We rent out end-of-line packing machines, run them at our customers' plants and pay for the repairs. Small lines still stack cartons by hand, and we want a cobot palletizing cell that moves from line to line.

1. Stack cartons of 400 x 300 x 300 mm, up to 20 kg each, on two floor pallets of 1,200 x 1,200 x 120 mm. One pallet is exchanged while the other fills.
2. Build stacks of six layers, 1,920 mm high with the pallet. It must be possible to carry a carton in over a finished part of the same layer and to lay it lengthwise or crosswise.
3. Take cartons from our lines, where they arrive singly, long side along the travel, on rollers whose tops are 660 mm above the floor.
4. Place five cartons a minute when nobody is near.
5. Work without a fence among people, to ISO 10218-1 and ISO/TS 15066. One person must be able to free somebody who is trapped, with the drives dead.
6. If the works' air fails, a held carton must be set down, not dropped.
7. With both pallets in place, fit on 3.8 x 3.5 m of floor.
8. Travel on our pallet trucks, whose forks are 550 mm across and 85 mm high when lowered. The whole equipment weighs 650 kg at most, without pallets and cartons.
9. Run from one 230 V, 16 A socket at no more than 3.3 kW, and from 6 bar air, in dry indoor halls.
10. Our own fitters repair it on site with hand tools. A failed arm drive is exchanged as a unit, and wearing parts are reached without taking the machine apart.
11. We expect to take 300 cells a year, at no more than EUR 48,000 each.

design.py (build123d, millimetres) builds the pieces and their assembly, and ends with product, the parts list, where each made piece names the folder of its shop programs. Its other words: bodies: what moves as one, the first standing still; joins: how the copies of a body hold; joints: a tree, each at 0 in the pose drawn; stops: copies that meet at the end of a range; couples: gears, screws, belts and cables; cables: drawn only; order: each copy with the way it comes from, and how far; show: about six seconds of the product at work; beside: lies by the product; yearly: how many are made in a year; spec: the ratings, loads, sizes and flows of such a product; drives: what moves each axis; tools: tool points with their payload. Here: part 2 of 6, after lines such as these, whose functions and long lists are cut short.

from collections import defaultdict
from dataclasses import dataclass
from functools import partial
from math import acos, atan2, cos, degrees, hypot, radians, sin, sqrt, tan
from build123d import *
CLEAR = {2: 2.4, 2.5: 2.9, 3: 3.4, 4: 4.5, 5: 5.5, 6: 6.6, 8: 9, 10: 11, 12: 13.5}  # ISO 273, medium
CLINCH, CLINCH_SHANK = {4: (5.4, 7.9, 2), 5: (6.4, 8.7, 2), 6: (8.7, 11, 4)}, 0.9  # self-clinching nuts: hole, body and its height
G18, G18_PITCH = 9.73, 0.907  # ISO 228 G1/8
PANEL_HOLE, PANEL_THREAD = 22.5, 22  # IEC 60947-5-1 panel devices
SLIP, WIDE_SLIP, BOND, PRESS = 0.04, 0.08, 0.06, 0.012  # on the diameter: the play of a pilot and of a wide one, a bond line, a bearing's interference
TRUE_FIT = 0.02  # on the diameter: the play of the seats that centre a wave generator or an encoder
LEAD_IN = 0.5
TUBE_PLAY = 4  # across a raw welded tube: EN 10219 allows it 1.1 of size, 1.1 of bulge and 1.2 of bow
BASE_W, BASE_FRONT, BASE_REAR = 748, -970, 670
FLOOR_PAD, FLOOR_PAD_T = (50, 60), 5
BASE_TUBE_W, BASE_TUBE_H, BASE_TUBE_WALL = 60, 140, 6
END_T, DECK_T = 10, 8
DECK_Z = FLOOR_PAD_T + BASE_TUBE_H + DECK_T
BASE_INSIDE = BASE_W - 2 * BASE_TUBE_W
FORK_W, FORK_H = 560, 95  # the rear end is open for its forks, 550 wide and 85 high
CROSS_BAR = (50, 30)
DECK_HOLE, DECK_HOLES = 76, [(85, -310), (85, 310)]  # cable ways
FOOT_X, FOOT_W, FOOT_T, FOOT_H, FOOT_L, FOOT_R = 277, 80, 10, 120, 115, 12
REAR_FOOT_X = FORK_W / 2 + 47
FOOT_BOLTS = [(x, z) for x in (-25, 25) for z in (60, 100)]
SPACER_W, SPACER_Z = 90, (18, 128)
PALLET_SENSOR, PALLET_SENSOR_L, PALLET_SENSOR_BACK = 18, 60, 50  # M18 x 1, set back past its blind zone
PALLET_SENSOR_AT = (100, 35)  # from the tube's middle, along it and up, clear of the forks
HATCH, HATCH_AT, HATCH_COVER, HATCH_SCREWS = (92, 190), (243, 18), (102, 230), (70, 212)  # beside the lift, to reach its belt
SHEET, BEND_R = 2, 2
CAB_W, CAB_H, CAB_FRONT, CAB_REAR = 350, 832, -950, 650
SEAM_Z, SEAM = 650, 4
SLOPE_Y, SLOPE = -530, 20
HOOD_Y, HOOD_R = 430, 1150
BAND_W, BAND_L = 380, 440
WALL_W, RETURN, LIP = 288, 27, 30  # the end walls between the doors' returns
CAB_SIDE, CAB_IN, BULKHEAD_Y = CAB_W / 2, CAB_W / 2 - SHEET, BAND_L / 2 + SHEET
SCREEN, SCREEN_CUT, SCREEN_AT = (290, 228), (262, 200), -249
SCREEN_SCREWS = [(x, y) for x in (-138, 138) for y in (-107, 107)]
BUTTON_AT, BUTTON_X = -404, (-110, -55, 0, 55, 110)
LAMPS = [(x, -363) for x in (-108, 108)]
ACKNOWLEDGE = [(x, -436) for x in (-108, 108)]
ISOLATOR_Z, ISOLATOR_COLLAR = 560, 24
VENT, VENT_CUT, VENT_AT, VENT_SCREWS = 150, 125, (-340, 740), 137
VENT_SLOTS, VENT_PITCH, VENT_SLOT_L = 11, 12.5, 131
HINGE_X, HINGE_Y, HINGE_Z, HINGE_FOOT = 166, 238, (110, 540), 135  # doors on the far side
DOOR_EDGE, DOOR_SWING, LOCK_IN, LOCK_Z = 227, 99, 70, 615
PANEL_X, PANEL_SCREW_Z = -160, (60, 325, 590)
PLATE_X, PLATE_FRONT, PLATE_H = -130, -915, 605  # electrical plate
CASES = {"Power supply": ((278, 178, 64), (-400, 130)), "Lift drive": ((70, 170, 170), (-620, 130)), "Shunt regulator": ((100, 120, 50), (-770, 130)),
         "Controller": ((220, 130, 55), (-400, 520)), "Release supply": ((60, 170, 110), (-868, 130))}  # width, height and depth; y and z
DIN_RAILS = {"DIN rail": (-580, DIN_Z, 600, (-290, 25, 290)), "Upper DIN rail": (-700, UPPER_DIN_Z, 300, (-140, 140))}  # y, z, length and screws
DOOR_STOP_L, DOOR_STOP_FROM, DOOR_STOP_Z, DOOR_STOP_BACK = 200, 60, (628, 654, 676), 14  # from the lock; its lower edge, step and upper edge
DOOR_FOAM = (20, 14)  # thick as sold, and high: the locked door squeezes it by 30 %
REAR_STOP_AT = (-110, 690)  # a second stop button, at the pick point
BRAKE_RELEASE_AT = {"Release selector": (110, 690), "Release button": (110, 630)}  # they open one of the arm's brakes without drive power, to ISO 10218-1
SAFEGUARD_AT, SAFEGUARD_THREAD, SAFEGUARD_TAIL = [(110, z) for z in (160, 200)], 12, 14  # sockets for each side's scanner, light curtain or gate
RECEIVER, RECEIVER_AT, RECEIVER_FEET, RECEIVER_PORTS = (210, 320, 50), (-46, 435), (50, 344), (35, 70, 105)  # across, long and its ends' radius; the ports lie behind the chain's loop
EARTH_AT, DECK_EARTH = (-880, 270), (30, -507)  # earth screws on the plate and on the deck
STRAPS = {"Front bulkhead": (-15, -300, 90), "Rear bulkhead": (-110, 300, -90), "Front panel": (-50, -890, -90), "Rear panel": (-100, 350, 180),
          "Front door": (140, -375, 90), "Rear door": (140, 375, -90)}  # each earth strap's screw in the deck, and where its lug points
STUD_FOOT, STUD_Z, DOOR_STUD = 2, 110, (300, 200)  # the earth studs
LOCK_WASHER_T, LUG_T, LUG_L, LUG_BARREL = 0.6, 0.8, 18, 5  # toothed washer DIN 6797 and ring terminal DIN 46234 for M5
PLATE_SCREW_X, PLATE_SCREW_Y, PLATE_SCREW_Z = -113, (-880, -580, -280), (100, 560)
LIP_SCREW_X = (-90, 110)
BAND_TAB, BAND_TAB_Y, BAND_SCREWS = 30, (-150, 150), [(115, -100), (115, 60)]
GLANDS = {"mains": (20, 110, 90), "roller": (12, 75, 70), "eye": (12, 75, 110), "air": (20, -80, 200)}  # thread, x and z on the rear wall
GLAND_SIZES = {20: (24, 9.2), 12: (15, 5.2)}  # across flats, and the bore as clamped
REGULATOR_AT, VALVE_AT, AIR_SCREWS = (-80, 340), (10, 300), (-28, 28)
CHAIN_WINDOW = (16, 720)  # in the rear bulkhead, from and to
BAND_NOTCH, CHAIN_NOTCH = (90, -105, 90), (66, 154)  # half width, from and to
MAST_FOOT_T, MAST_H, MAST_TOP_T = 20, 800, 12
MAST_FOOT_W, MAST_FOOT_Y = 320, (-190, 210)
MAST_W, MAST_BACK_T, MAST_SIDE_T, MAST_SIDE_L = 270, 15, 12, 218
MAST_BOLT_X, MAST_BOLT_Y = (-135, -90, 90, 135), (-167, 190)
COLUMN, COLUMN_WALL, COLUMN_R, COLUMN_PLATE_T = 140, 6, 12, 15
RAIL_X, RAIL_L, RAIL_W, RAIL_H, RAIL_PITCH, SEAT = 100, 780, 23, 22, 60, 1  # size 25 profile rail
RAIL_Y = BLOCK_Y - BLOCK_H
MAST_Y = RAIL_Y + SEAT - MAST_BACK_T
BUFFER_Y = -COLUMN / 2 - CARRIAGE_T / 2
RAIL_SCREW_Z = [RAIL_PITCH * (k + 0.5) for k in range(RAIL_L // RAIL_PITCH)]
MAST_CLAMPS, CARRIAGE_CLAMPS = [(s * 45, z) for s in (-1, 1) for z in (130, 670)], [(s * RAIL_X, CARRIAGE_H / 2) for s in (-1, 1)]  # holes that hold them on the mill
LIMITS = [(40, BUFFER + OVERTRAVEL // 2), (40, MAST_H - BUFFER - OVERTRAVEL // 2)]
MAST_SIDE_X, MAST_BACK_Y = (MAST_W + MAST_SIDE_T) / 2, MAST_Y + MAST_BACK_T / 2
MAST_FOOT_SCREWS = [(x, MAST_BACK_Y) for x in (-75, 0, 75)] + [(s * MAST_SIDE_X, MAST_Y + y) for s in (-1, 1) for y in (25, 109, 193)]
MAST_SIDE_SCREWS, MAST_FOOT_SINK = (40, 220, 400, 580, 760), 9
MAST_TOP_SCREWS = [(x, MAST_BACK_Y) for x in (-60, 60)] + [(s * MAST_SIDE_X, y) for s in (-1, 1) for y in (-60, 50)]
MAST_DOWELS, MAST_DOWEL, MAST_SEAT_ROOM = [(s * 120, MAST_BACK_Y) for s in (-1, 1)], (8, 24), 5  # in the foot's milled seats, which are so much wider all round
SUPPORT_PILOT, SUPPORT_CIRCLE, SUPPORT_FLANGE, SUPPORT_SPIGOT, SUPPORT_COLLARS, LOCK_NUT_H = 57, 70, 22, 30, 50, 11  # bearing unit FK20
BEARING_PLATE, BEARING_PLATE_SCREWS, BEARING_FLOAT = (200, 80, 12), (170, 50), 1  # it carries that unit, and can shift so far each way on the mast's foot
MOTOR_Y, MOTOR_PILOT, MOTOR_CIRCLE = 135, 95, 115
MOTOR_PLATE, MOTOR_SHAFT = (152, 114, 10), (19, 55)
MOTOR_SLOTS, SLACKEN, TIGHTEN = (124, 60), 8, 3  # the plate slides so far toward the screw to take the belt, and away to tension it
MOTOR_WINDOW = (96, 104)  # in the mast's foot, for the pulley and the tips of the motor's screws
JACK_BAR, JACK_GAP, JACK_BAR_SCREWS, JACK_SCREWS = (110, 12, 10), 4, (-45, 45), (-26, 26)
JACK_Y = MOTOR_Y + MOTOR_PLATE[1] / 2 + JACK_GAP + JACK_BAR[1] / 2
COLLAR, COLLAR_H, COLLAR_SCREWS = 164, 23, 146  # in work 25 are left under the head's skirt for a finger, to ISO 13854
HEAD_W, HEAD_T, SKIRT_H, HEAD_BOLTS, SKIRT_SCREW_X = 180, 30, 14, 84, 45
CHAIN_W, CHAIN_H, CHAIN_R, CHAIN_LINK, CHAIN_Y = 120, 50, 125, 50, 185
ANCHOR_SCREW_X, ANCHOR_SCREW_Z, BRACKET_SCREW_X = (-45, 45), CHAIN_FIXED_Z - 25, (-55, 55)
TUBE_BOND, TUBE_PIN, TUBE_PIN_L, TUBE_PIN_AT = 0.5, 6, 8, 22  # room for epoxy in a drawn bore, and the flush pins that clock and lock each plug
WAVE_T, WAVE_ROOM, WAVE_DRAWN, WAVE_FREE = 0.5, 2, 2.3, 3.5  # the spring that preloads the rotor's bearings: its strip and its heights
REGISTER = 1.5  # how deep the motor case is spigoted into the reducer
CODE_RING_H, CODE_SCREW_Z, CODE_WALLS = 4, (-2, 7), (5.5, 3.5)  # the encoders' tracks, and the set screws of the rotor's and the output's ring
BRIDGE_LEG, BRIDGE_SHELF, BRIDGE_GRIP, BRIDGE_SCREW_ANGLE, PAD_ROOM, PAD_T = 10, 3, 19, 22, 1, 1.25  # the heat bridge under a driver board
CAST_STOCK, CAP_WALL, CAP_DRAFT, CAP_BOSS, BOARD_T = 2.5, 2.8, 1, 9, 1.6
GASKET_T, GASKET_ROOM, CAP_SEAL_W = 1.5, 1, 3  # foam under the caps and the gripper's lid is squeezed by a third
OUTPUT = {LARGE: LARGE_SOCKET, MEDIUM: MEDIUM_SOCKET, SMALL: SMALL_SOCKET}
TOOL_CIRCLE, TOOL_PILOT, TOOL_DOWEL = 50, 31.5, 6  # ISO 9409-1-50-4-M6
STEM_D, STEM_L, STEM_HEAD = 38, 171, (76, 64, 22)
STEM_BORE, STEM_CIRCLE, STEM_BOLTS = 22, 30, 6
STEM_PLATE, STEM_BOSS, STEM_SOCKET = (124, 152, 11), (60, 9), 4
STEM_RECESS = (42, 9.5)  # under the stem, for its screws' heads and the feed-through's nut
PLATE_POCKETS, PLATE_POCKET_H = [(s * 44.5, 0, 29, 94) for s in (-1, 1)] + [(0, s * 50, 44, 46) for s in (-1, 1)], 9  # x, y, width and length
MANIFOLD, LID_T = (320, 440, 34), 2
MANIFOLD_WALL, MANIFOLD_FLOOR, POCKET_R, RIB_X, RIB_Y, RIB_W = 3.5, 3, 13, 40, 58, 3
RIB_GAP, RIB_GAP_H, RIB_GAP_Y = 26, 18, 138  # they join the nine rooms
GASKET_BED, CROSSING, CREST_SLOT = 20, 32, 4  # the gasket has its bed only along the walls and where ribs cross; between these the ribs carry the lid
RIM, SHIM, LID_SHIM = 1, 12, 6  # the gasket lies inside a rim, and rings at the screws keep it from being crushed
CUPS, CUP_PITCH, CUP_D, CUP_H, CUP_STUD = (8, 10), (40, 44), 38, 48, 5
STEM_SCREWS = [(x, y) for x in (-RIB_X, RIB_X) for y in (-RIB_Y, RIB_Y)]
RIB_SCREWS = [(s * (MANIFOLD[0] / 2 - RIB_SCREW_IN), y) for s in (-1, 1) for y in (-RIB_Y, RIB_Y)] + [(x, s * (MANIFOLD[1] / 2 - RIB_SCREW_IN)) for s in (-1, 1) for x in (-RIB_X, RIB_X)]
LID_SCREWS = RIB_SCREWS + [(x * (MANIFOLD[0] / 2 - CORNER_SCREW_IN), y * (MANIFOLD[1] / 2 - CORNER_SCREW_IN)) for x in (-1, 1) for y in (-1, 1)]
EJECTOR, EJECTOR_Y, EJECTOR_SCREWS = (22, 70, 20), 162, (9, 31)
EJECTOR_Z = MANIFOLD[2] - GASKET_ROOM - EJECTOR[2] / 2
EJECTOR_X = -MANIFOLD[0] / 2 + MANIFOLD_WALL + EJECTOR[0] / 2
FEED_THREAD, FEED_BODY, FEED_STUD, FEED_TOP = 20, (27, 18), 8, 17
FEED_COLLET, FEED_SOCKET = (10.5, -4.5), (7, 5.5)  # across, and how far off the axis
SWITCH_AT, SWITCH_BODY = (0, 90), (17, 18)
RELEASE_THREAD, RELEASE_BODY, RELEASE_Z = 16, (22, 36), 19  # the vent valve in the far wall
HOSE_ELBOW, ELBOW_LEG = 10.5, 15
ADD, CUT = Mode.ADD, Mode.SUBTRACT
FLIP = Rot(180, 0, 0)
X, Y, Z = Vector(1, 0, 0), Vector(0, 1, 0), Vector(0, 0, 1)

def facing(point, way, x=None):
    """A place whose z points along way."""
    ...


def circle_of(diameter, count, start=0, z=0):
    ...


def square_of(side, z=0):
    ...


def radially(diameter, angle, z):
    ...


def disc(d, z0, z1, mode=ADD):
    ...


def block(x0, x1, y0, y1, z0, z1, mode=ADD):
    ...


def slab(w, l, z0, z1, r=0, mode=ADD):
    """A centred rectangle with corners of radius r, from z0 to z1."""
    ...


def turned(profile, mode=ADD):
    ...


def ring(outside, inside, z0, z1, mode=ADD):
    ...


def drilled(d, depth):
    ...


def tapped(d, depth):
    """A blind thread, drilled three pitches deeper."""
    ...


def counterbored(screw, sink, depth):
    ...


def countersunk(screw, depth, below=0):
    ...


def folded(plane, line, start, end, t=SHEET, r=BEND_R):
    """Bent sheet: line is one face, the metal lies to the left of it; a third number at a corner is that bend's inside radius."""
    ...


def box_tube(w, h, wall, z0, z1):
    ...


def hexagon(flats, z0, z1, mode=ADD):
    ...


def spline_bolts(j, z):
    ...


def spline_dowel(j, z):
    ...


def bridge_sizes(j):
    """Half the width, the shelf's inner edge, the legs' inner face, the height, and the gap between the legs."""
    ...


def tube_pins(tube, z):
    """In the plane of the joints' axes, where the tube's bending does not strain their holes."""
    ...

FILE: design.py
def make_arm_tube(tube, length):
    with BuildPart() as arm:
        ring(tube[0], tube[0] - 2 * tube[1], 0, length)
        with Locations(*tube_pins(tube, TUBE_PIN_AT), *tube_pins(tube, length - TUBE_PIN_AT)):
            drilled(TUBE_PIN, tube[1] + 1)
    return arm.part


# ---------------------------------------------------------------- arm: the bought parts of a joint
def make_ring(outside, inside, z0, z1):
    with BuildPart() as plain:
        ring(outside, inside, z0, z1)
    return plain.part


def make_lip_seal(j):
    """At its free size: 0.3 over the bore, and the lip 0.6 under the hub."""
    outside, hub, top = j.reducer + 0.3, OUTPUT[j].bore - WIDE_SLIP, j.seal + LEAD_IN
    with BuildPart() as seal:
        turned([(hub + 1, LEAD_IN), (outside, LEAD_IN), (outside, top), (outside - 4, top), (outside - 4, LEAD_IN + 2), (hub + 5, LEAD_IN + 2), (hub + 5, top - 0.5),
                (hub + 1, top - 0.5), (hub - 0.6, top - 2)])
    return seal.part


def make_flexspline(j):
    """The flexspline with the crossed roller bearing's outer ring."""
    with BuildPart() as part:
        floor = j.ring[1] - REGISTER
        turned([(j.spline + 0.4, j.ring[0]), (j.reducer - WIDE_SLIP, j.ring[0]), (j.reducer - WIDE_SLIP, j.ring[1]), (j.register, j.ring[1]), (j.register, floor),
                (j.mesh - 2.4, floor), (j.mesh - 2.4, j.wave[0]), (j.mesh, j.wave[0]), (j.mesh, floor - 2), (j.spline + 0.4, floor - 2)])
        with Locations(*circle_of(j.ring_circle, j.ring_bolts, 180 / j.ring_bolts, j.ring[1])):
            drilled(CLEAR[j.bolt], j.ring[1] - j.ring[0])
    return part.part


def make_circular_spline(j):
    """The circular spline with the crossed roller bearing's inner ring."""
    with BuildPart() as part:
        end = j.ring[1] - REGISTER - 2.2
        turned([(j.mesh + 0.2, j.face), (j.spline, j.face, 0.3), (j.spline, end), (j.mesh + 5, end), (j.mesh + 5, j.wave[1]), (j.mesh + 0.2, j.wave[1])])
        with Locations(*[at * FLIP for at in spline_bolts(j, j.face)]):
            drilled(j.bolt, 3 * j.bolt)
        with Locations(spline_dowel(j, j.face) * FLIP):
            drilled(j.dowel, j.dowel + 1)
    return part.part


def wave_grip(j):
    return {4: 9, 3: 7, 2: 4.5}[j.wave_screw]


def make_wave_generator(j):
    front, rear = j.wave
    with BuildPart() as part:
        turned([(j.hollow, rear - 3 - wave_grip(j)), (j.brake_seat + 4, rear - 3 - wave_grip(j)), (j.brake_seat + 4, front), (j.mesh - 2.6, front), (j.mesh - 2.6, rear),
                (j.brake_seat, rear), (j.brake_seat, rear - 3), (j.hollow, rear - 3)])
        with Locations(*circle_of(j.wave_circle, 4, 45, rear - 3)):
            drilled(CLEAR[j.wave_screw], wave_grip(j))
    return part.part


def make_stator(j):
    outside, bore, length = j.stator
    with BuildPart() as stator:
        turned([(bore + 2, 0), (outside, 0, 0.5), (outside, length - 4), (outside - 1, length - 4), (outside - 1, length), (bore + 2, length), (bore + 2, length - 4),
                (bore, length - 4), (bore, 4), (bore + 2, 4)])
    return stator.part


def make_bearing_ring(sizes, inner):
    bore, outside, width = sizes
    middle, land, ball, shield = (bore + outside) / 2, min(5, (outside - bore) / 3), min(3, (outside - bore) / 4), width / 8
    track = lambda gap: [(middle + gap + rib, width / 2 + z * (width / 6 + gap / 2)) for rib, z in ((0, -1), (ball, -1), (ball, 1), (0, 1))]
    with BuildPart() as race:
        if inner:
            turned([(bore, 0, 0.3), (bore + land, 0), (bore + land, shield), (middle - 0.05, shield), *track(-0.05), (middle - 0.05, width - shield), (bore + land, width - shield),
                    (bore + land, width), (bore, width, 0.3)])
        else:
            turned([(outside, 0, 0.3), (outside, width, 0.3), (outside - land, width), (outside - land, width - shield), (middle + 0.05, width - shield), *track(0.05)[::-1],
                    (middle + 0.05, shield), (outside - land, shield), (outside - land, 0)])
    return race.part


def make_wave_spring(j):
    outside, rise = j.bearing[1] / 2 - 0.3, (WAVE_DRAWN - WAVE_T) / 2
    with BuildLine() as rims:
        for radius in (outside, outside - 2.1):
            Spline(*[(radius * cos(radians(a)), radius * sin(radians(a)), rise * (1 + cos(radians(3 * a)))) for a in range(0, 360, 15)], periodic=True)
    with BuildPart() as spring:
        extrude(Face.make_surface_from_curves(*rims.edges()), WAVE_T, dir=Z)
    return spring.part


def flatted_bore(j, z0, z1):
    """A bore that fits the flat on the rotor shaft."""
    with BuildSketch(Plane.XY.offset(z0)) as bore:
        Circle(j.brake_seat / 2)
        split(bisect_by=Plane.YZ.offset(j.brake_seat / 2 - 0.98), keep=Keep.BOTTOM)
    extrude(bore.sketch, z1 - z0, mode=CUT)


def make_brake_coil(j):
    outside, length, circle, screw = j.brake
    hub, lining = j.brake_seat + 6.4, circle - 2 * screw
    with BuildPart() as coil:
        turned([(hub, 0), (outside, 0), (outside, length), (hub, length), (hub, 5.1), (lining, 5.1), (lining, 1.9), (hub, 1.9)])
        with Locations(*circle_of(circle, 3, 60, length)):
            drilled(CLEAR[screw], length)
    return coil.part


def make_brake_disc(j):
    hub, lining = j.brake_seat + 6, j.brake[2] - 2 * j.brake[3] - 1
    with BuildPart() as brake_disc:
        turned([(0, 1), (hub, 1), (hub, 2), (lining, 2), (lining, 5), (hub, 5), (hub, j.brake[1]), (0, j.brake[1])])
        flatted_bore(j, 0, j.brake[1])
    return brake_disc.part


def code_screws(j, out):
    """The set screws of the rotor's and of the output's ring, so far out from where their tips bear; z = 0 is the rotor shaft's end."""
    return radially(j.brake_seat - 2 + 2 * out[0], 0, CODE_SCREW_Z[0]), radially(j.tube[1] - TRUE_FIT + 2 * out[1], 180, CODE_SCREW_Z[1])


def make_rotor_code_ring(j):
    """Its lip keeps the steady bearing in the shaft."""
    lip, recess = j.steady[1] - 2, j.code_ring - 7
    with BuildPart() as code:
        turned([(0, -CODE_RING_H), (j.code_ring, -CODE_RING_H), (j.code_ring, CODE_RING_H), (recess, CODE_RING_H), (recess, 0.8), (lip, 0.8), (lip, 0), (0, 0)])
        flatted_bore(j, -CODE_RING_H, 0)
        with Locations(code_screws(j, CODE_WALLS)[0]):
            drilled(3, CODE_WALLS[0] + 1)
    return code.part


def make_output_code_ring(j):
    """It stands on the steady bearing's inner ring, which sets its gap to the reader."""
    bore, track, top = j.tube[1], j.code_ring - 8, j.tube_end - j.shaft_end
    with BuildPart() as code:
        turned([(bore, 0, 0.3), (bore + 2, 0), (bore + 2, 1.3), (track, 1.3), (track, CODE_RING_H), (j.code_hub, CODE_RING_H), (j.code_hub, top), (bore, top)])
        with Locations(code_screws(j, CODE_WALLS)[1]):
            drilled(3, CODE_WALLS[1] + 1)
    return code.part


def make_encoder_reader(j):
    """A ring board with both read heads, four spacer feet, and a pin header up to the driver board."""
    high = j.board_z - j.reader_z
    with BuildPart() as reader:
        ring(j.code_ring + 4, j.code_hub + 2, 0, BOARD_T)
        with Locations(*circle_of(j.post_circle, 4, 45)):
            block((j.code_ring - j.post_circle) / 2, 0, -3, 3, 0, BOARD_T)
            disc(j.post + 3.4, 0, high)
            disc(j.post + 0.3, 0, high, CUT)
        block(j.header_x - 1.2, j.header_x + 1.2, -4.5, 4.5, BOARD_T, high - 1.2)
    return reader.part


def make_encoder_socket():
    """It hangs under the driver board, and goes on over the reader's header."""
    with BuildPart() as socket:
        slab(4.4, 11, -3.5, 0)
        slab(2.8, 9.4, -3.5, -1, mode=CUT)
    return socket.part


def make_standoff(d, length, stud, flats):
    with BuildPart() as standoff:
        hexagon(flats, 0, length)
        disc(d, -stud, 0)
        disc(d, length - min(2.5 * d, length - 1), length, CUT)
    return standoff.part


BRAKE_PLUG = (4.5, 7, 8)


def make_board_plug(w, l, h):
    """A keyed socket with its plug; its pins stand in a row along y."""
    with BuildPart() as plug:
        slab(w, l, 0, 0.6 * h, 1)
        slab(w - 1, l - 1, 0.6 * h, h, 1)
        block(w / 2 - 0.5, w / 2 + 0.5, -1, 1, 2, h - 1)
    return plug.part


def make_gap_pad(j):
    half, edge, legs, *_ = bridge_sizes(j)
    with BuildPart() as pad:
        block(-half, half, edge, legs - 1, 0, PAD_T)
    return pad.part


# ---------------------------------------------------------------- gripper
def stem_profile():
    wide, narrow, high = STEM_HEAD
    return [(STEM_BORE, -STEM_L, LEAD_IN), (STEM_D, -STEM_L, LEAD_IN), (STEM_D, -high), (narrow, -high), (wide, -8), (wide, 0, LEAD_IN), (TOOL_PILOT - SLIP, 0),
            (TOOL_PILOT - SLIP, 4, LEAD_IN), (STEM_BORE, 4, LEAD_IN)]


def make_stem():
    with BuildPart() as stem:
        turned(stem_profile())
        with Locations(*circle_of(TOOL_CIRCLE, 4, 45)):
            drilled(CLEAR[6], STEM_HEAD[2])
        with Locations(*circle_of(TOOL_CIRCLE, 1, 90)):
            drilled(TOOL_DOWEL, 8)
        with Locations(*[at * FLIP for at in circle_of(STEM_CIRCLE, STEM_BOLTS, 0, -STEM_L)]):
            tapped(4, 12)
    return stem.part


def make_stem_plate():
    w, l, t = STEM_PLATE
    top = t + STEM_BOSS[1]
    with BuildPart() as plate:
        slab(w, l, 0, t, 4)
        disc(STEM_BOSS[0], t, top)
        disc(STEM_D + SLIP, top - STEM_SOCKET, top, CUT)
        disc(STEM_BORE, 0, top, CUT)
        disc(STEM_RECESS[0], 0, STEM_RECESS[1], CUT)
        for x, y, *size in PLATE_POCKETS:
            with Locations((x, y)):
                slab(*size, 0, PLATE_POCKET_H, POCKET_R, CUT)
        with Locations(*circle_of(STEM_CIRCLE, STEM_BOLTS, 0, top)):
            drilled(CLEAR[4], top)
        with Locations(*[(x, y, t) for x, y in STEM_SCREWS]):
            drilled(CLEAR[6], t)
    return plate.part


def manifold_pockets():
    """The nine vacuum rooms: x, y, width and length."""
    def bays(side, rib):
        wall, outer = side / 2 - MANIFOLD_WALL, rib + RIB_W / 2
        return [(s * (wall + outer) / 2, wall - outer) for s in (-1, 1)] + [(0, 2 * rib - RIB_W)]
    return [(x, y, w, l) for x, w in bays(MANIFOLD[0], RIB_X) for y, l in bays(MANIFOLD[1], RIB_Y)]


def rib_gaps():
    """x, y, width and length."""
    return [(x, y, 26, RIB_GAP) for x in (-RIB_X, RIB_X) for y in (-RIB_GAP_Y, 0, RIB_GAP_Y)] + [(0, y, RIB_GAP, 26) for y in (-RIB_Y, RIB_Y)]


def crest_slots():
    """Where the ribs stand up through the gasket: x, y, width and length."""
    def spans(side, rib):
        near, far, play = rib + CROSSING / 2, side / 2 - RIM - GASKET_BED, CREST_SLOT - RIB_W
        return [(s * (near + far) / 2, far - near + play) for s in (-1, 1)] + [(0, 2 * rib - CROSSING + play)]
    return ([(s * RIB_X, y, CREST_SLOT, l) for s in (-1, 1) for y, l in spans(MANIFOLD[1], RIB_Y)]
            + [(x, s * RIB_Y, w, CREST_SLOT) for s in (-1, 1) for x, w in spans(MANIFOLD[0], RIB_X)])


BED_R = POCKET_R + MANIFOLD_WALL - RIM
VENT_VALVE = facing((MANIFOLD[0] / 2 - MANIFOLD_WALL, RIB_GAP_Y, RELEASE_Z), X, Y)


def ejector_screws():
    return [facing((-MANIFOLD[0] / 2, s * (EJECTOR_Y + y), EJECTOR_Z), -X) for s in (-1, 1) for y in EJECTOR_SCREWS]


def make_manifold():
    w, l, h = MANIFOLD
    with BuildPart() as tub:
        slab(w, l, 0, h, 2)
        for x, y, *size in manifold_pockets():
            with Locations((x, y)):
                slab(*size, MANIFOLD_FLOOR, h, POCKET_R, CUT)
        with BuildSketch(Plane.XY.offset(h)):
            RectangleRounded(w - 2 * RIM, l - 2 * RIM, BED_R)
            Rectangle(w - 2 * (RIM + GASKET_BED), l - 2 * (RIM + GASKET_BED), mode=CUT)
            with Locations(*STEM_SCREWS):
                Rectangle(CROSSING, CROSSING)
        extrude(amount=-GASKET_ROOM, mode=CUT)
        for x, y, *size in rib_gaps():
            with Locations((x, y)):
                slab(*size, h - RIB_GAP_H, h, mode=CUT)
        with Locations(VENT_VALVE):
            disc(RELEASE_THREAD, 0, MANIFOLD_WALL, CUT)
        with GridLocations(*CUP_PITCH, *CUPS):
            disc(G18, 0, MANIFOLD_FLOOR, CUT)
        with Locations(*[(x, y, h) for x, y in LID_SCREWS]):
            tapped(3, 8)
        with Locations(*[(x, y, h - GASKET_ROOM) for x, y in STEM_SCREWS]):
            tapped(6, 14)
        with Locations(*ejector_screws()):
            drilled(CLEAR[4], MANIFOLD_WALL)
    return tub.part


def lid_openings(t, at_screws):
    with Locations(*[(x, y, t) for x, y in STEM_SCREWS]):
        drilled(at_screws, t)
    with Locations(*[(EJECTOR_X, s * EJECTOR_Y, t) for s in (-1, 1)]):  # the ejectors' exhausts
        drilled(11, t)


def make_manifold_lid():
    with BuildPart() as lid:
        slab(*MANIFOLD[:2], 0, LID_T, 2)
        lid_openings(LID_T, CLEAR[6])
        with Locations(*[(x, y, LID_T) for x, y in LID_SCREWS]):
            drilled(CLEAR[3], LID_T)
        disc(FEED_THREAD + 0.5, 0, LID_T, CUT)
        with Locations(SWITCH_AT):
            disc(5, 0, LID_T, CUT)
    return lid.part


def make_manifold_gasket():
    with BuildPart() as gasket:
        slab(*(side - 2 * RIM - 0.4 for side in MANIFOLD[:2]), 0, GASKET_T, BED_R)
        lid_openings(GASKET_T, SHIM + 0.2)
        with Locations(*RIB_SCREWS):
            disc(LID_SHIM + 0.2, 0, GASKET_T, CUT)
        with Locations((0, 0), SWITCH_AT):
            disc(32, 0, GASKET_T, CUT)
        for x, y, *size in crest_slots():
            with Locations((x, y)):
                slab(*size, 0, GASKET_T, mode=CUT)
    return gasket.part


def make_cup():
    with BuildPart() as cup:
        turned([(4, CUP_STUD), (G18, CUP_STUD), (G18, 0), (18, 0), (18, -11), (CUP_D - 2, -17), (CUP_D - 2, -19), (22, -24), (CUP_D - 1, -30), (CUP_D - 1, -32),
                (22, -38), (CUP_D, -CUP_H + 1), (CUP_D, -CUP_H), (CUP_D - 4, -CUP_H), (14, -38), (4, -12)])
    return cup.part


SUCTION_PORT = facing((EJECTOR[0] / 2, 0, 0), X, Y)


def make_ejector():
    """. It lies against the manifold's wall at -x, draws through a check valve and blows out through the lid."""
    w, l, h = EJECTOR
    with BuildPart() as ejector:
        slab(w, l, -h / 2, h / 2)
        disc(10, 0, h / 2, CUT)
        with Locations(*[facing((-w / 2, s * y, 0), -X) for s in (-1, 1) for y in EJECTOR_SCREWS]):
            drilled(4, 10)
        with Locations(SUCTION_PORT):
            drilled(G18, CUP_STUD + 1)
    return ejector.part


def make_stud_device(d, length, thread, stud):
    """A hexagonal fitting or switch that hangs by a threaded stud."""
    with BuildPart() as device:
        hexagon(d, -length, 0)
        disc(thread, 0, stud)
    return device.part


def make_feed_through():
    """A push-in collet for the hose and a socket for the cable stand side by side on its stud."""
    with BuildPart() as feed:
        add(make_stud_device(*FEED_BODY, FEED_THREAD, FEED_STUD))
        for d, x in (FEED_COLLET, FEED_SOCKET):
            with Locations((x, 0)):
                disc(d, FEED_STUD, FEED_TOP)
    return feed.part


def make_hose_elbow():
    with BuildPart() as elbow:
        Box(HOSE_ELBOW + 0.5, HOSE_ELBOW + 0.5, HOSE_ELBOW + 0.5)
        for way in (-Z, X):
            with Locations(facing((0, 0, 0), way)):
                disc(HOSE_ELBOW, 0, ELBOW_LEG)
    return elbow.part


# ---------------------------------------------------------------- base
BASE_TUBE_L = BASE_REAR - BASE_FRONT - 2 * END_T
BASE_MIDDLE = (BASE_FRONT + BASE_REAR) / 2
MAST_BOLTS = [(x, y) for x in MAST_BOLT_X for y in MAST_BOLT_Y]
FRONT_END, REAR_END = (-1, CAB_FRONT), (1, CAB_REAR)  # which way from the band, and the end wall's y


def lip_screws(end):
    """Where the end wall's and the bulkhead's lips are screwed to the deck."""
    way, wall = end
    return [(x, y) for x in LIP_SCREW_X for y in (wall - way * 18, way * (BULKHEAD_Y + 16))]


def panel_screws(end):
    way, wall = end
    first, last = way * (BULKHEAD_Y + 50), wall - way * 50
    return [(PANEL_X, y) for y in (first, (first + last) / 2, last)]


def make_base_tube():
    with BuildPart() as tube:
        with Locations(Rot(90, 0, 0)):
            box_tube(BASE_TUBE_W, BASE_TUBE_H, BASE_TUBE_WALL, -BASE_TUBE_L / 2, BASE_TUBE_L / 2)
        for way, d in ((X, 22), (-X, PALLET_SENSOR)):  # the pallet sensor's window and its thread
            with Locations(facing(way * BASE_TUBE_W / 2 + Vector(0, *PALLET_SENSOR_AT), way)):
                drilled(d, BASE_TUBE_WALL)
    return tube.part


def make_box_tube(w, h, wall, length):
    with BuildPart() as tube:
        box_tube(w, h, wall, 0, length)
    return tube.part


def make_cross_bar():
    w, h = CROSS_BAR
    with BuildPart() as bar:
        slab(BASE_INSIDE, w, -h, 0)
        with Locations(*[(x, 0) for x in MAST_BOLT_X]):
            drilled(12, h)
    return bar.part


def end_plate_blank(foot_x):
    """x runs across the base, y up from the floor."""
    block(-BASE_W / 2, BASE_W / 2, FLOOR_PAD_T, FLOOR_PAD_T + BASE_TUBE_H, -END_T, 0)
    with Locations(*[(s * foot_x + x, z) for s in (-1, 1) for x, z in FOOT_BOLTS]):
        drilled(10, END_T)


def make_base_end():
    with BuildPart() as plate:
        end_plate_blank(FOOT_X)
        with Locations((0, 84)):
            drilled(22, END_T)
        with Locations((0, 123)), GridLocations(40, 26, 2, 2):
            drilled(5, END_T)
    return plate.part


def make_fork_end():
    with BuildPart() as plate:
        end_plate_blank(REAR_FOOT_X)
        slab(FORK_W, 2 * FORK_H, -END_T, 0, 5, CUT)
    return plate.part


def make_deck():
    with BuildPart() as deck:
        block(-BASE_W / 2, BASE_W / 2, BASE_FRONT, BASE_REAR, -DECK_T, 0)
        with Locations((0, MOTOR_Y / 2 - 17)):  # room for the lift's belt
            slab(120, MOTOR_Y + 92, -DECK_T, 0, 20, CUT)
        with Locations(HATCH_AT):
            slab(*HATCH, -DECK_T, 0, 15, CUT)
            with GridLocations(*HATCH_SCREWS, 2, 2):
                drilled(5, DECK_T)
        with Locations(*DECK_HOLES):
            drilled(DECK_HOLE, DECK_T)
        with Locations(*MAST_BOLTS):
            drilled(CLEAR[12], DECK_T)
        with Locations(*[(s * (BAND_W - DECK_T + 0.4) / 2, y) for s in (-1, 1) for y in BAND_TAB_Y]):
            slab(DECK_T, BAND_TAB + 0.4, -DECK_T, 0, mode=CUT)
        with Locations(*[p for end in (FRONT_END, REAR_END) for p in lip_screws(end) + panel_screws(end)], *[(PLATE_SCREW_X, y) for y in PLATE_SCREW_Y], DECK_EARTH,
                       *[strap[:2] for strap in STRAPS.values()], *[Pos(RECEIVER_AT) * at for at in receiver_screws()]):
            drilled(5, DECK_T)
    return deck.part


def make_pad(w, l, t):
    with BuildPart() as pad:
        slab(w, l, 0, t, 3)
    return pad.part


def make_hatch_cover():
    return make_flat_plate(*HATCH_COVER, SHEET, [(*tuple(at.position)[:2], CLEAR[5]) for at in GridLocations(*HATCH_SCREWS, 2, 2)], 8)


def make_foot_spacer():
    """x runs across, y up from the floor."""
    with BuildPart() as spacer:
        with Locations((0, sum(SPACER_Z) / 2)):
            slab(SPACER_W, SPACER_Z[1] - SPACER_Z[0], 0, END_T, 3)
        with Locations(*FOOT_BOLTS):
            disc(CLEAR[10], 0, END_T, CUT)
    return spacer.part


def make_angle_foot():
    with BuildPart() as foot:
        folded(Plane.YZ, [(-FOOT_L, 0), (0, 0), (0, FOOT_H)], -FOOT_W / 2, FOOT_W / 2, FOOT_T, FOOT_R)
        with Locations(*[facing((x, 0, z), Y) for x, z in FOOT_BOLTS]):
            drilled(CLEAR[10], FOOT_T)
        with BuildSketch():  # for an M12 floor anchor
            with Locations((0, 35 - FOOT_L)):
                SlotOverall(36, 14, rotation=90)
        extrude(amount=FOOT_T, mode=CUT)
    return foot.part


# ---------------------------------------------------------------- cabinet: z = 0 is the deck, y = 0 the lift's axis
SLOPE_AT = Pos(0, SLOPE_Y, CAB_H) * Rot(SLOPE, 0, 0)
CONSOLE_LINE = [(-BAND_L / 2, CAB_H), (SLOPE_Y, CAB_H), (CAB_FRONT, CAB_H - (SLOPE_Y - CAB_FRONT) * tan(radians(SLOPE)))]
HOOD_LINE = [(CAB_REAR, CAB_H - (CAB_REAR - HOOD_Y) * tan(radians(SLOPE))), (HOOD_Y, CAB_H, HOOD_R), (BAND_L / 2, CAB_H)]


def on_rear_wall(x, z, out=0):
    return facing((x, CAB_REAR + out, z), Y, X)


def narrow_for_doors(wall):
    for side in (-1, 1):
        block(side * WALL_W / 2, side * CAB_SIDE, wall - LIP - 1, wall + LIP + 1, 0, SEAM_Z, CUT)


def make_console_skin():
    with BuildPart() as skin:
        folded(Plane.YZ, [*CONSOLE_LINE, (CAB_FRONT, 0), (CAB_FRONT + LIP, 0)], -CAB_IN, CAB_IN)
        narrow_for_doors(CAB_FRONT)
        with Locations(SLOPE_AT * Pos(0, SCREEN_AT)):
            slab(*SCREEN_CUT, -SHEET, 0, 3, CUT)
            with Locations(*SCREEN_SCREWS):
                drilled(CLEAR[4], SHEET)
        with Locations(*[SLOPE_AT * Pos(x, BUTTON_AT) for x in BUTTON_X], *[(x, y, CAB_H) for x, y in LAMPS + ACKNOWLEDGE], facing((0, CAB_FRONT, ISOLATOR_Z), -Y)):
            drilled(PANEL_HOLE, SHEET)
        with Locations(*lip_screws(FRONT_END)[::2]):
            disc(CLEAR[5], 0, SHEET, CUT)
    return skin.part


def make_hood_skin():
    with BuildPart() as skin:
        folded(Plane.YZ, [(CAB_REAR - LIP, 0), (CAB_REAR, 0), *HOOD_LINE], -CAB_IN, CAB_IN)
        narrow_for_doors(CAB_REAR)
        for d, x, z in GLANDS.values():
            with Locations(on_rear_wall(x, z)):
                drilled(d + 0.5, SHEET)
        with Locations(*[on_rear_wall(x + dx, z) for x, z in (REGULATOR_AT, VALVE_AT) for dx in AIR_SCREWS], *[on_rear_wall(x, ANCHOR_SCREW_Z - DECK_Z) for x in ANCHOR_SCREW_X]):
            drilled(CLEAR[5], SHEET)
        with Locations(*[on_rear_wall(*p) for p in (REAR_STOP_AT, *BRAKE_RELEASE_AT.values())]):
            drilled(PANEL_HOLE, SHEET)
        with Locations(*[on_rear_wall(*p) for p in SAFEGUARD_AT]):
            drilled(SAFEGUARD_THREAD + 0.5, SHEET)
        with Locations(*lip_screws(REAR_END)[::2]):
            disc(CLEAR[5], 0, SHEET, CUT)
    return skin.part


def make_cheek(line, vent):
    with BuildPart() as cheek:
        with BuildSketch(Plane.YZ) as outline:
            Polygon(*[p[:2] for p in line], (line[-1][0], SEAM_Z), (line[0][0], SEAM_Z), align=None)
            for y, z, *radius in line:
                if abs(y) > BAND_L / 2:
                    fillet(outline.vertices().sort_by_distance((y, z, 0))[0], (radius or [BEND_R])[0] + SHEET)
            if vent:
                with Locations(VENT_AT):
                    RectangleRounded(VENT_CUT, VENT_CUT, 2, mode=CUT)
                    with GridLocations(VENT_SCREWS, VENT_SCREWS, 2, 2):
                        Circle(CLEAR[4] / 2, mode=CUT)
        extrude(amount=SHEET)
    return cheek.part


def hinge_screws(way):
    return [facing((HINGE_FOOT, way * BAND_L / 2, z + dz), -Y * way) for z in HINGE_Z for dz in (-9, 9)]


def bulkhead_nuts(way):
    """On the band's side, for the side panel and the electrical plate."""
    places = [(PANEL_X, z) for z in PANEL_SCREW_Z] + [(PLATE_SCREW_X, z) for z in PLATE_SCREW_Z if way < 0]
    return [facing((x, way * BAND_L / 2, z), -Y * way) for x, z in places]


def make_bulkhead(end):
    way, face = end[0], end[0] * BAND_L / 2
    line = [(face + way * LIP, 0), (face, 0), (face, CAB_H - SHEET)]
    with BuildPart() as wall:
        folded(Plane.YZ, line[::-way], -CAB_IN, CAB_IN)
        for side in (-1, 1):
            block(side * 125, side * CAB_SIDE, face - LIP, face + LIP, 0, SHEET + BEND_R + 2, CUT)
        with Locations(*lip_screws(end)[1::2]):
            disc(CLEAR[5], 0, SHEET, CUT)
        with Locations(*hinge_screws(way)):
            drilled(CLEAR[5], SHEET)
        with Locations(*bulkhead_nuts(way)):
            drilled(CLINCH[4][0], SHEET)
        if way < 0:  # for the limit sensors' leads
            with Locations(*[facing((x, face, MAST_FOOT_T + z), Y) for x, z in LIMITS]):
                drilled(16, SHEET)
        else:  # for the cable chain, the motor's leads and its jack screws
            with Locations(facing((0, face, sum(CHAIN_WINDOW) / 2), -Y, X)):
                slab(CHAIN_W + 30, CHAIN_WINDOW[1] - CHAIN_WINDOW[0], -SHEET, 0, 15, CUT)
    return wall.part


def make_side_panel(end):
    way, wall = end
    line = [(RETURN - CAB_SIDE, wall), (-CAB_SIDE, wall), (-CAB_SIDE, way * BULKHEAD_Y), (RETURN - CAB_SIDE, way * BULKHEAD_Y)]
    near, far = sorted((-way * (BULKHEAD_Y + LIP), -wall + way * LIP))
    with BuildPart() as panel:
        folded(Plane.XY, line[::way], SHEET + BEND_R, SEAM_Z - SEAM)
        folded(Plane.XZ, [(-CAB_SIDE, LIP), (-CAB_SIDE, 0), (RETURN - CAB_SIDE, 0)], near, far)
        with Locations(*panel_screws(end)):
            disc(CLEAR[5], 0, SHEET, CUT)
        with Locations(*[facing((PANEL_X, way * BULKHEAD_Y, z), -Y * way) for z in PANEL_SCREW_Z]):
            drilled(CLEAR[4], SHEET)
    return panel.part


def lock_place(end):
    way, wall = end
    return facing((CAB_SIDE, wall - way * LOCK_IN, LOCK_Z), X, -Y * way)


def make_door(end):
    way, wall = end
    line = [(CAB_SIDE, way * DOOR_EDGE), (CAB_SIDE, wall), (CAB_SIDE - RETURN, wall)]
    near, far = sorted((-way * (HINGE_Y + 50), -wall + way * LIP))
    with BuildPart() as door:
        folded(Plane.XY, line[::way], SEAM + SHEET + BEND_R, SEAM_Z - SEAM)
        folded(Plane.XZ, [(CAB_SIDE - 20, SEAM), (CAB_SIDE, SEAM), (CAB_SIDE, LIP)], near, far)
        with Locations(lock_place(end)):
            drilled(PANEL_HOLE, SHEET)
    return door.part


def make_door_stop():
    """Welded inside the cheek, it backs the door's upper edge beside the lock."""
    (low, step, high), face = DOOR_STOP_Z, CAB_IN - DOOR_STOP_BACK
    with BuildPart() as stop:
        folded(Plane.XZ, [(face, low), (face, step), (CAB_IN, step), (CAB_IN, high)], -DOOR_STOP_L / 2, DOOR_STOP_L / 2)
    return stop.part


def make_door_foam():
    """At its free size."""
    (thick, high), face, low = DOOR_FOAM, CAB_IN - DOOR_STOP_BACK, DOOR_STOP_Z[0] + 1
    with BuildPart() as foam:
        block(face, face + thick, -DOOR_STOP_L / 2, DOOR_STOP_L / 2, low, low + high)
    return foam.part


def make_band_half(side):
    out, half, top = BAND_W / 2, BAND_L / 2 - 0.5, CAB_H + SHEET
    with BuildPart() as band:
        folded(Plane.XY, [(CAB_SIDE, -half), (out, -half), (out, half), (CAB_SIDE, half)], 0, top - SHEET - BEND_R - 1)
        folded(Plane.XZ, [(out, top - LIP), (out, top), (0.2, top)], -half + SHEET + BEND_R + 1, half - SHEET - BEND_R - 1)
        block(0.2, out - SHEET - BEND_R - 1, -half, half, CAB_H, top)
        block(0, *BAND_NOTCH, CAB_H, top, CUT)
        block(0, *CHAIN_NOTCH, half, CAB_H, top, CUT)
        with Locations(*[(out - SHEET, y) for y in BAND_TAB_Y]):  # tabs that stand in the deck's slots
            block(0, SHEET, -BAND_TAB / 2, BAND_TAB / 2, -DECK_T + 1, 0)
        with Locations(*[(x, y, top) for x, y in BAND_SCREWS]):
            drilled(CLEAR[4], SHEET)
        if side < 0:
            mirror(about=Plane.YZ, mode=Mode.REPLACE)
    return band.part


def on_plate(y, z, out=0):
    return facing((PLATE_X + SHEET + out, y, z), X, Y)


def case_ears(w, h):
    return [(x, s * (h / 2 + 7)) for s in (-1, 1) for x in ((10 - w / 2, w / 2 - 10) if w > 150 else (0,))]

def plate_nuts():
    """On the back, for the cases' ears and the top-hat rails."""
    ears = [(y + dy, z + dz) for (w, h, _), (y, z) in CASES.values() for dy, dz in case_ears(w, h)]
    return [on_plate(y, z, -SHEET) * FLIP for y, z in ears + [(y + dy, z) for y, z, _, screws in DIN_RAILS.values() for dy in screws]]


def make_electrical_plate():
    with BuildPart() as plate:
        folded(Plane.XY, [(PLATE_X + LIP, -BULKHEAD_Y), (PLATE_X, -BULKHEAD_Y), (PLATE_X, PLATE_FRONT)], SHEET + BEND_R, PLATE_H)
        folded(Plane.XZ, [(PLATE_X, LIP), (PLATE_X, 0), (PLATE_X + LIP, 0)], BULKHEAD_Y + LIP + 5, -PLATE_FRONT - 5)
        with Locations(*[(PLATE_SCREW_X, y) for y in PLATE_SCREW_Y]):
            disc(CLEAR[5], 0, SHEET, CUT)
        with Locations(*[facing((PLATE_SCREW_X, -BULKHEAD_Y, z), Y) for z in PLATE_SCREW_Z]):
            drilled(CLEAR[4], SHEET)
        with Locations(*plate_nuts()):
            drilled(CLINCH[4][0], SHEET)
        with Locations(on_plate(*EARTH_AT)):
            drilled(CLEAR[5], SHEET)
    return plate.part


# ---------------------------------------------------------------- cabinet: bought parts; z = 0 is the panel's outer face
def make_panel_device(head, barrel=40):
    """A 22 mm device: its head's section, a threaded neck and the contact block behind."""
    with BuildPart() as device:
        turned([*head, (PANEL_THREAD, 0), (PANEL_THREAD, -14), (20, -14), (20, -barrel), (0, -barrel)])
    return device.part


BUTTON_HEAD_SECTION = [(0, 3), (20, 3), (21, 2), (27, 2, 0.8), (27, 0)]
STOP_HEAD_SECTION = [(0, 29), (35, 29, 2.5), (31, 14), (24, 12), (24, 5), (29, 5), (29, 0)]
LAMP_BASE_SECTION = [(0, 13), (52, 13, 1), (52, 0)]
SHROUDED_HEAD_SECTION = [(0, 6), (22, 6), (23, 14), (29, 14, 0.8), (29, 0)]


def make_key_selector():
    with BuildPart() as selector:
        add(make_panel_device([(0, 16), (20, 16, 1), (20, 10), (29, 10, 0.8), (29, 0)]))
        slab(2.5, 9, 6, 16, mode=CUT)
    return selector.part


def make_safeguard_socket():
    """IEC 61076-2-101, M12."""
    with BuildPart() as socket:
        hexagon(17, 0, 4)
        disc(15, 4, 12)
        disc(SAFEGUARD_THREAD, -SAFEGUARD_TAIL, 0)
        ring(12, 8, 5, 12, CUT)
    return socket.part


def make_lamp_dome():
    with BuildPart() as dome:
        disc(50, 0, 27)
        fillet(dome.edges().sort_by(Axis.Z)[-1], 24)
    return dome.part


def make_ring_nut(thread, flats):
    with BuildPart() as nut:
        hexagon(flats, -5, 0)
        disc(thread, -5, 0, CUT)
    return nut.part


def make_earth_stud():
    with BuildPart() as stud:
        turned([(0, 0), (12, 0), (12, STUD_FOOT), (5, STUD_FOOT), (5, STUD_FOOT + 8, 0.5), (0, STUD_FOOT + 8)])
    return stud.part


def make_earth_nut():
    """ISO 4032 M5."""
    with BuildPart() as nut:
        hexagon(8, 0, 4.7)
        disc(5, 0, 4.7, CUT)
    return nut.part


def make_lock_washer():
    with BuildPart() as washer:
        ring(10, 5.3, 0, LOCK_WASHER_T)
        with PolarLocations(5, 8):
            block(-1.2, 1, -0.7, 0.7, 0, LOCK_WASHER_T, CUT)
    return washer.part


def make_earth_lug():
    with BuildPart() as lug:
        ring(10, 5.3, 0, LUG_T)
        block(4, LUG_L, -2, 2, 0, LUG_T)
        with Locations(facing((LUG_L, 0, LUG_BARREL / 2 + 0.2), X)):
            disc(LUG_BARREL, -8, 0)
    return lug.part


def make_isolator_plate():
    with BuildPart() as plate:
        slab(64, 64, 0, 7, 4)
        disc(62, 7, ISOLATOR_COLLAR)
        disc(PANEL_THREAD, -14, 0)
        with Locations(*[radially(62, a, 16) for a in (30, 150)]):  # for padlocks
            drilled(8, 8)
    return plate.part


def make_isolator_knob():
    with BuildPart() as knob:
        with Locations((0, 0, ISOLATOR_COLLAR)):
            turned([(0, 0), (62, 0), (60, 14, 1.5), (53, 14), (51, 6), (0, 6)])
            with Locations((0, -10)):
                slab(14, 42, 6, 26, 5)
    return knob.part


def make_isolator_switch():
    with BuildPart() as switch:
        slab(50, 60, -62, -SHEET, 3)
        disc(PANEL_THREAD, -16, 0, CUT)
    return switch.part


def make_screen_case():
    with BuildPart() as case:
        slab(*SCREEN, 0, 8, 5)
        slab(SCREEN_CUT[0] - 2, SCREEN_CUT[1] - 2, -38, 0, 3)
        slab(SCREEN[0] - 36, SCREEN[1] - 36, 6, 8, mode=CUT)
        with Locations(*[Pos(x, y) * FLIP for x, y in SCREEN_SCREWS]):
            drilled(4, 7)
    return case.part


def make_screen_glass():
    with BuildPart() as glass:
        slab(SCREEN[0] - 39, SCREEN[1] - 39, 6, 7.8)
    return glass.part


def make_louvre():
    with BuildPart() as louvre:
        slab(VENT, VENT, 0, 10, 4)
        slab(VENT_CUT - 1, VENT_CUT - 1, -12, 0, 2)
        slab(VENT_CUT - 7, VENT_CUT - 7, -12, 2, mode=CUT)
        with BuildSketch(Plane.YZ), GridLocations(VENT_PITCH, 1, VENT_SLOTS, 1):  # the slats between the slots shed water outward
            Polygon((3, 2), (10, 2), (3, 10), (-4, 10), align=None)
        extrude(amount=VENT_SLOT_L / 2, both=True, mode=CUT)
        with Locations(*[at * FLIP for at in square_of(VENT_SCREWS)]):
            drilled(4, 9)
    return louvre.part


def make_fan():
    with BuildPart() as fan:
        slab(120, 120, -37, -12, 6)
        disc(115, -37, -12, CUT)
        disc(44, -37, -14)
        with PolarLocations(0, 4, 45):
            block(0, 59, -3, 3, -37, -34)
        with PolarLocations(37, 7), Locations(Pos(0, 0, -23) * Rot(30, 0, 0)):
            Box(36, 26, 1.5)
    return fan.part


def make_hinge_fork():
    """A concealed hinge's fixed part."""
    foot, back = HINGE_FOOT - HINGE_X, HINGE_Y - BULKHEAD_Y
    with BuildPart() as fork:
        block(foot - 6, 0, -5, 5, -16, 16)
        disc(10, -16, 16)
        block(-12, 6, -6, 6, -8, 8, CUT)
        disc(5, -8, 8)
        block(foot - 6, foot + 6, 0, back, -16, 16)
        with Locations(*[facing((foot, back, z), Y) for z in (-9, 9)]):
            drilled(5, 12)
    return fork.part


def make_hinge_leaf():
    with BuildPart() as leaf:
        disc(10, -7.9, 7.9)
        block(2, CAB_IN - HINGE_X, -40, 0, -7.9, 7.9)
        disc(5.1, -8, 8, CUT)
    return leaf.part


def make_lock_body():
    """A quarter-turn lock."""
    with BuildPart() as lock:
        turned([(12.1, 4), (28, 4, 1), (28, 0), (PANEL_THREAD, 0), (PANEL_THREAD, -16), (12.1, -16)])
    return lock.part


def make_lock_spindle():
    with BuildPart() as spindle:
        disc(12, -16.1, 3)
        slab(7, 7, 3, 6)
        slab(8, 8, -19, -16.1)
        disc(5, -19, -8, CUT)
    return spindle.part


def make_lock_cam():
    """Unlocked it points along x; a quarter turn brings it behind the cheek."""
    with BuildPart() as cam:
        block(-9, 27, -9, 9, -19.1, -16.1)
        block(24, 27, -9, 9, -19.1, -SHEET - 0.05)
        block(24, 48, -9, 9, -SHEET - 3, -SHEET - 0.05)
        slab(8.1, 8.1, -20, -16, mode=CUT)
    return cam.part


def make_case(w, h, d):
    """A unit in a vented case with screw ears."""
    with BuildPart() as case:
        slab(w, h, 0, d, 2)
        slab(w, h + 28, 0, 2, 2)
        with Locations(*case_ears(w, h)):
            disc(CLEAR[4], 0, 2, CUT)
        with Locations((0, h / 4)), GridLocations(1, 7, 1, 5):
            slab(w - 24, 3, d - 3, d, mode=CUT)
    return case.part


def make_din_rail(length, screws):
    with BuildPart() as rail:
        slab(length, 27, 0, 7.5)
        slab(length, 35, 6.5, 7.5)
        slab(length, 25, 1, 7.5, mode=CUT)
        with Locations(*[(x, 0) for x in screws]):
            disc(CLEAR[4], 0, 1, CUT)
    return rail.part


def make_module(w, h, d):
    """A unit that clips on the top-hat rail."""
    with BuildPart() as module:
        slab(w, h, 2, d - 12)
        slab(w, 45, d - 12, d)
        slab(w, 35, 6.5, 7.5, mode=CUT)
        slab(w, 33.8, 2, 6.5, mode=CUT)
    return module.part


def make_gland(d):
    flats, bore = GLAND_SIZES[d]
    with BuildPart() as gland:
        hexagon(flats, 0, 6)
        turned([(0, -10), (d, -10), (d, 6), (flats - 1, 6), (flats - 1, 22, 2), (0, 22)])
        disc(bore, -10, 22, CUT)
    return gland.part


def make_grommet(hole, t):
    with BuildPart() as grommet:
        turned([(hole - 5, 1.5), (hole + 5, 1.5), (hole + 5, 0), (hole, 0), (hole, -t), (hole + 2, -t), (hole, -t - 2), (hole - 5, -t - 2)])
    return grommet.part


def make_regulator():
    """Filter-regulator with gauge."""
    with BuildPart() as regulator:
        slab(70, 44, 0, 56, 3)
        with Locations(Pos(0, 0, 32) * Rot(-90, 0, 0)):
            turned([(0, -66), (32, -66, 2), (36, -22), (40, 22), (40, 85, 8), (0, 85)])
        disc(40, 56, 74)
        with Locations(*[Pos(x, 0) * FLIP for x in AIR_SCREWS]):
            drilled(5, 12)
    return regulator.part


def make_valve():
    with BuildPart() as valve:
        slab(70, 36, 0, 26, 2)
        block(35, 75, -14, 14, 0, 30)
        with Locations(*[Pos(x, 0) * FLIP for x in AIR_SCREWS]):
            drilled(5, 12)
    return valve.part


def receiver_screws(z=0):
    return [Pos(x * RECEIVER_FEET[0] / 2, y * RECEIVER_FEET[1] / 2, z) for x in (-1, 1) for y in (-1, 1)]


def receiver_ports():
    return [Pos(0, y, RECEIVER[0] + 15) for y in RECEIVER_PORTS]


def make_receiver():
    """It lies along y on two saddles, whose foot stands out past its ends."""
    d, length, r = RECEIVER
    with BuildPart() as receiver:
        with Locations(facing((0, 0, d / 2 + 6), Y)):
            disc(d, -length / 2, length / 2)
        fillet(receiver.edges().filter_by(GeomType.CIRCLE), r)
        slab(RECEIVER_FEET[0] + 20, RECEIVER_FEET[1] + 16, 0, 3, 3)
        with GridLocations(1, length - 2 * r - 20, 1, 2):
            slab(RECEIVER_FEET[0] + 20, 4, 3, 30)
        with Locations(*receiver_screws(3)):
            drilled(CLEAR[5], 3)
        with Locations(*receiver_ports()):
            disc(20, -14, 0)
            drilled(G18, CUP_STUD + 1)
    return receiver.part


def make_mains_plug():
    """IEC 60309, 16 A."""
    with BuildPart() as plug:
        turned([(0, 0), (22, 0), (40, 30), (50, 40), (50, 85), (43.5, 85), (43.5, 120), (38, 120), (38, 90), (0, 90)])
        with PolarLocations(8.75, 3):
            disc(5, 90, 118)
    return plug.part


def make_barrel_sensor(d, length):
    """Its face is at z = 0."""
    with BuildPart() as sensor:
        turned([(0, 0), (d, 0, 0.5), (d, 6 - length), (d - 4, -length), (0, -length)])
    return sensor.part


# ---------------------------------------------------------------- lift: x = y = 0 on its axis
def motor_slots(z=0):
    return [Pos(x * MOTOR_SLOTS[0] / 2, y * MOTOR_SLOTS[1] / 2, z) for x in (-1, 1) for y in (-1, 1)]


def mast_seats():
    """For the mast's back, its sides and the bearing plate: x, y, width and length."""
    plates = [(0, MAST_BACK_Y, MAST_W + 2 * MAST_SIDE_T, MAST_BACK_T), *((s * MAST_SIDE_X, MAST_Y + MAST_SIDE_L / 2, MAST_SIDE_T, MAST_SIDE_L) for s in (-1, 1)), (0, 0, *BEARING_PLATE[:2])]
    return [(x, y, w + 2 * MAST_SEAT_ROOM, l + 2 * MAST_SEAT_ROOM) for x, y, w, l in plates]


def bearing_plate_screws(z):
    return [Pos(0, 0, z) * at for at in GridLocations(*BEARING_PLATE_SCREWS, 2, 2)]


def make_mast_foot():
    """Its seats lie in one plane, so that the ball screw stands parallel to the rails."""
    with BuildPart() as foot:
        with Locations((0, sum(MAST_FOOT_Y) / 2)):
            slab(MAST_FOOT_W, MAST_FOOT_Y[1] - MAST_FOOT_Y[0], -MAST_FOOT_T, 0, 5)
        with Locations(*MAST_BOLTS):
            drilled(CLEAR[12], MAST_FOOT_T)
        with Locations(*[Pos(x, y, -MAST_FOOT_T) * FLIP for x, y in MAST_FOOT_SCREWS]):
            counterbored(8, MAST_FOOT_SINK, MAST_FOOT_T)
        for x, y, *size in mast_seats():
            with Locations((x, y)):
                slab(*size, -SEAT, 0, 10, CUT)
        drilled(SUPPORT_PILOT + 4 * BEARING_FLOAT, MAST_FOOT_T)
        with Locations(*MAST_DOWELS):
            drilled(MAST_DOWEL[0], MAST_FOOT_T)
        with Locations(*[(s * RAIL_X, BUFFER_Y) for s in (-1, 1)], *[(x, JACK_Y) for x in JACK_BAR_SCREWS]):
            drilled(6, MAST_FOOT_T)
        with Locations((0, MOTOR_Y - (SLACKEN - TIGHTEN) / 2)):
            slab(*MOTOR_WINDOW, -MAST_FOOT_T, 0, 5, CUT)
        with Locations(*[Pos(0, MOTOR_Y) * at for at in motor_slots()], *bearing_plate_screws(0)):
            drilled(10, MAST_FOOT_T)
    return foot.part


def make_bearing_plate():
    """It lifts the bearing unit's spigot clear of the pulley, and lets the screw's lower end find the nut's line."""
    w, l, t = BEARING_PLATE
    with BuildPart() as plate:
        slab(w, l, -t, 0)
        turned([(0, 0), (SUPPORT_PILOT + SLIP + 2 * LEAD_IN, 0), (SUPPORT_PILOT + SLIP, -LEAD_IN), (SUPPORT_PILOT + SLIP, -t), (0, -t)], CUT)
        with Locations(*circle_of(SUPPORT_CIRCLE, 4, 45)):
            drilled(6, t)
        with Locations(*bearing_plate_screws(0)):
            drilled(10 + 2 * BEARING_FLOAT, t)
    return plate.part


def make_motor_plate():
    w, l, t = MOTOR_PLATE
    with BuildPart() as plate:
        with BuildSketch():
            RectangleRounded(w, l, 3)
            Circle(MOTOR_PILOT / 2 + 0.25, mode=CUT)
            with Locations(*[Pos(0, (SLACKEN - TIGHTEN) / 2) * at for at in motor_slots()]):
                SlotCenterToCenter(SLACKEN + TIGHTEN, CLEAR[10], rotation=90, mode=CUT)
        extrude(amount=t)
        with Locations(*circle_of(MOTOR_CIRCLE, 4, 45, t)):
            drilled(8, t)
        with Locations(*[facing((x, l / 2, t / 2), Y) for x in JACK_SCREWS]):
            tapped(4, 11.5)
    return plate.part


def make_jack_bar():
    """Two screws through it draw the motor's plate away from the ball screw."""
    w, l, t = JACK_BAR
    with BuildPart() as bar:
        slab(w, l, 0, t)
        with Locations(*[(x, 0, t) for x in JACK_BAR_SCREWS]):
            drilled(CLEAR[6], t)
        with Locations(*[facing((x, l / 2, t / 2), Y) for x in JACK_SCREWS]):
            drilled(CLEAR[4], l)
    return bar.part


RAIL_SEAT = (RAIL_X - RAIL_W / 2, RAIL_X + RAIL_W / 2 + 3)  # the rail bears on the inner shoulder


def make_mast_back():
    with BuildPart() as back:
        block(-MAST_W / 2, MAST_W / 2, MAST_Y, RAIL_Y + SEAT, -SEAT, MAST_H)
        for side in (-1, 1):
            block(side * RAIL_SEAT[0], side * RAIL_SEAT[1], RAIL_Y, RAIL_Y + SEAT, -SEAT, MAST_H, CUT)
        with Locations(*[facing((s * RAIL_X, MAST_Y, (MAST_H - RAIL_L) / 2 + z), -Y) for s in (-1, 1) for z in RAIL_SCREW_Z]):
            drilled(CLEAR[6], MAST_BACK_T)
        with Locations(*[facing((x, MAST_Y, z), -Y) for x, z in LIMITS]):
            drilled(12, MAST_BACK_T)
        with Locations(*[facing((x, MAST_Y, z), -Y) for x, z in MAST_CLAMPS]):
            drilled(CLEAR[6], MAST_BACK_T)
        with Locations(*[(x, y, MAST_H) for x, y in MAST_TOP_SCREWS[:2]]):
            tapped(5, 15)
        with Locations(*[Pos(x, y, -SEAT) * FLIP for x, y in MAST_FOOT_SCREWS[:3]]):
            tapped(8, 18)
        with Locations(*[Pos(x, y, -SEAT) * FLIP for x, y in MAST_DOWELS]):
            drilled(MAST_DOWEL[0], MAST_DOWEL[1] / 2 + 2)
        with Locations(*[facing((s * MAST_W / 2, MAST_BACK_Y, z), X * s) for s in (-1, 1) for z in MAST_SIDE_SCREWS]):
            tapped(6, 15)
    return back.part


def make_mast_side():
    with BuildPart() as side:
        block(-MAST_SIDE_T / 2, MAST_SIDE_T / 2, MAST_Y, MAST_Y + MAST_SIDE_L, -SEAT, MAST_H)
        with Locations(facing((0, MAST_Y + MAST_SIDE_L / 2, MAST_H / 2), X, Y)), GridLocations(1, 245, 1, 3):
            slab(MAST_SIDE_L - 90, 185, -MAST_SIDE_T, MAST_SIDE_T, 30, CUT)
        with Locations(*[(0, y, MAST_H) for _, y in MAST_TOP_SCREWS[2:4]]):
            tapped(5, 15)
        with Locations(*[Pos(0, y, -SEAT) * FLIP for _, y in MAST_FOOT_SCREWS[3:6]]):
            tapped(8, 18)
        with Locations(*[facing((MAST_SIDE_T / 2, MAST_BACK_Y, z), X) for z in MAST_SIDE_SCREWS]):
            drilled(CLEAR[6], MAST_SIDE_T)
    return side.part


def round_the_column(gap, z0, z1, mode=ADD):
    slab(COLUMN + 2 * gap, COLUMN + 2 * gap, z0, z1, COLUMN_R + gap, mode)


def make_mast_top():
    with BuildPart() as top:
        block(-MAST_W / 2 - MAST_SIDE_T - 3, MAST_W / 2 + MAST_SIDE_T + 3, MAST_Y - 3, HEAD_W / 2, -MAST_TOP_T, 0)
        round_the_column(TUBE_PLAY / 2 + 1, -MAST_TOP_T, 0, CUT)
        with Locations(*MAST_TOP_SCREWS):
            countersunk(5, MAST_TOP_T, 0.2)
        with Locations(*square_of(COLLAR_SCREWS), *[(s * x, y) for s in (-1, 1) for x, y in BAND_SCREWS]):
            drilled(4, MAST_TOP_T)
        with Locations(*[(s * RAIL_X, BUFFER_Y) for s in (-1, 1)]):
            drilled(6, MAST_TOP_T)
    return top.part
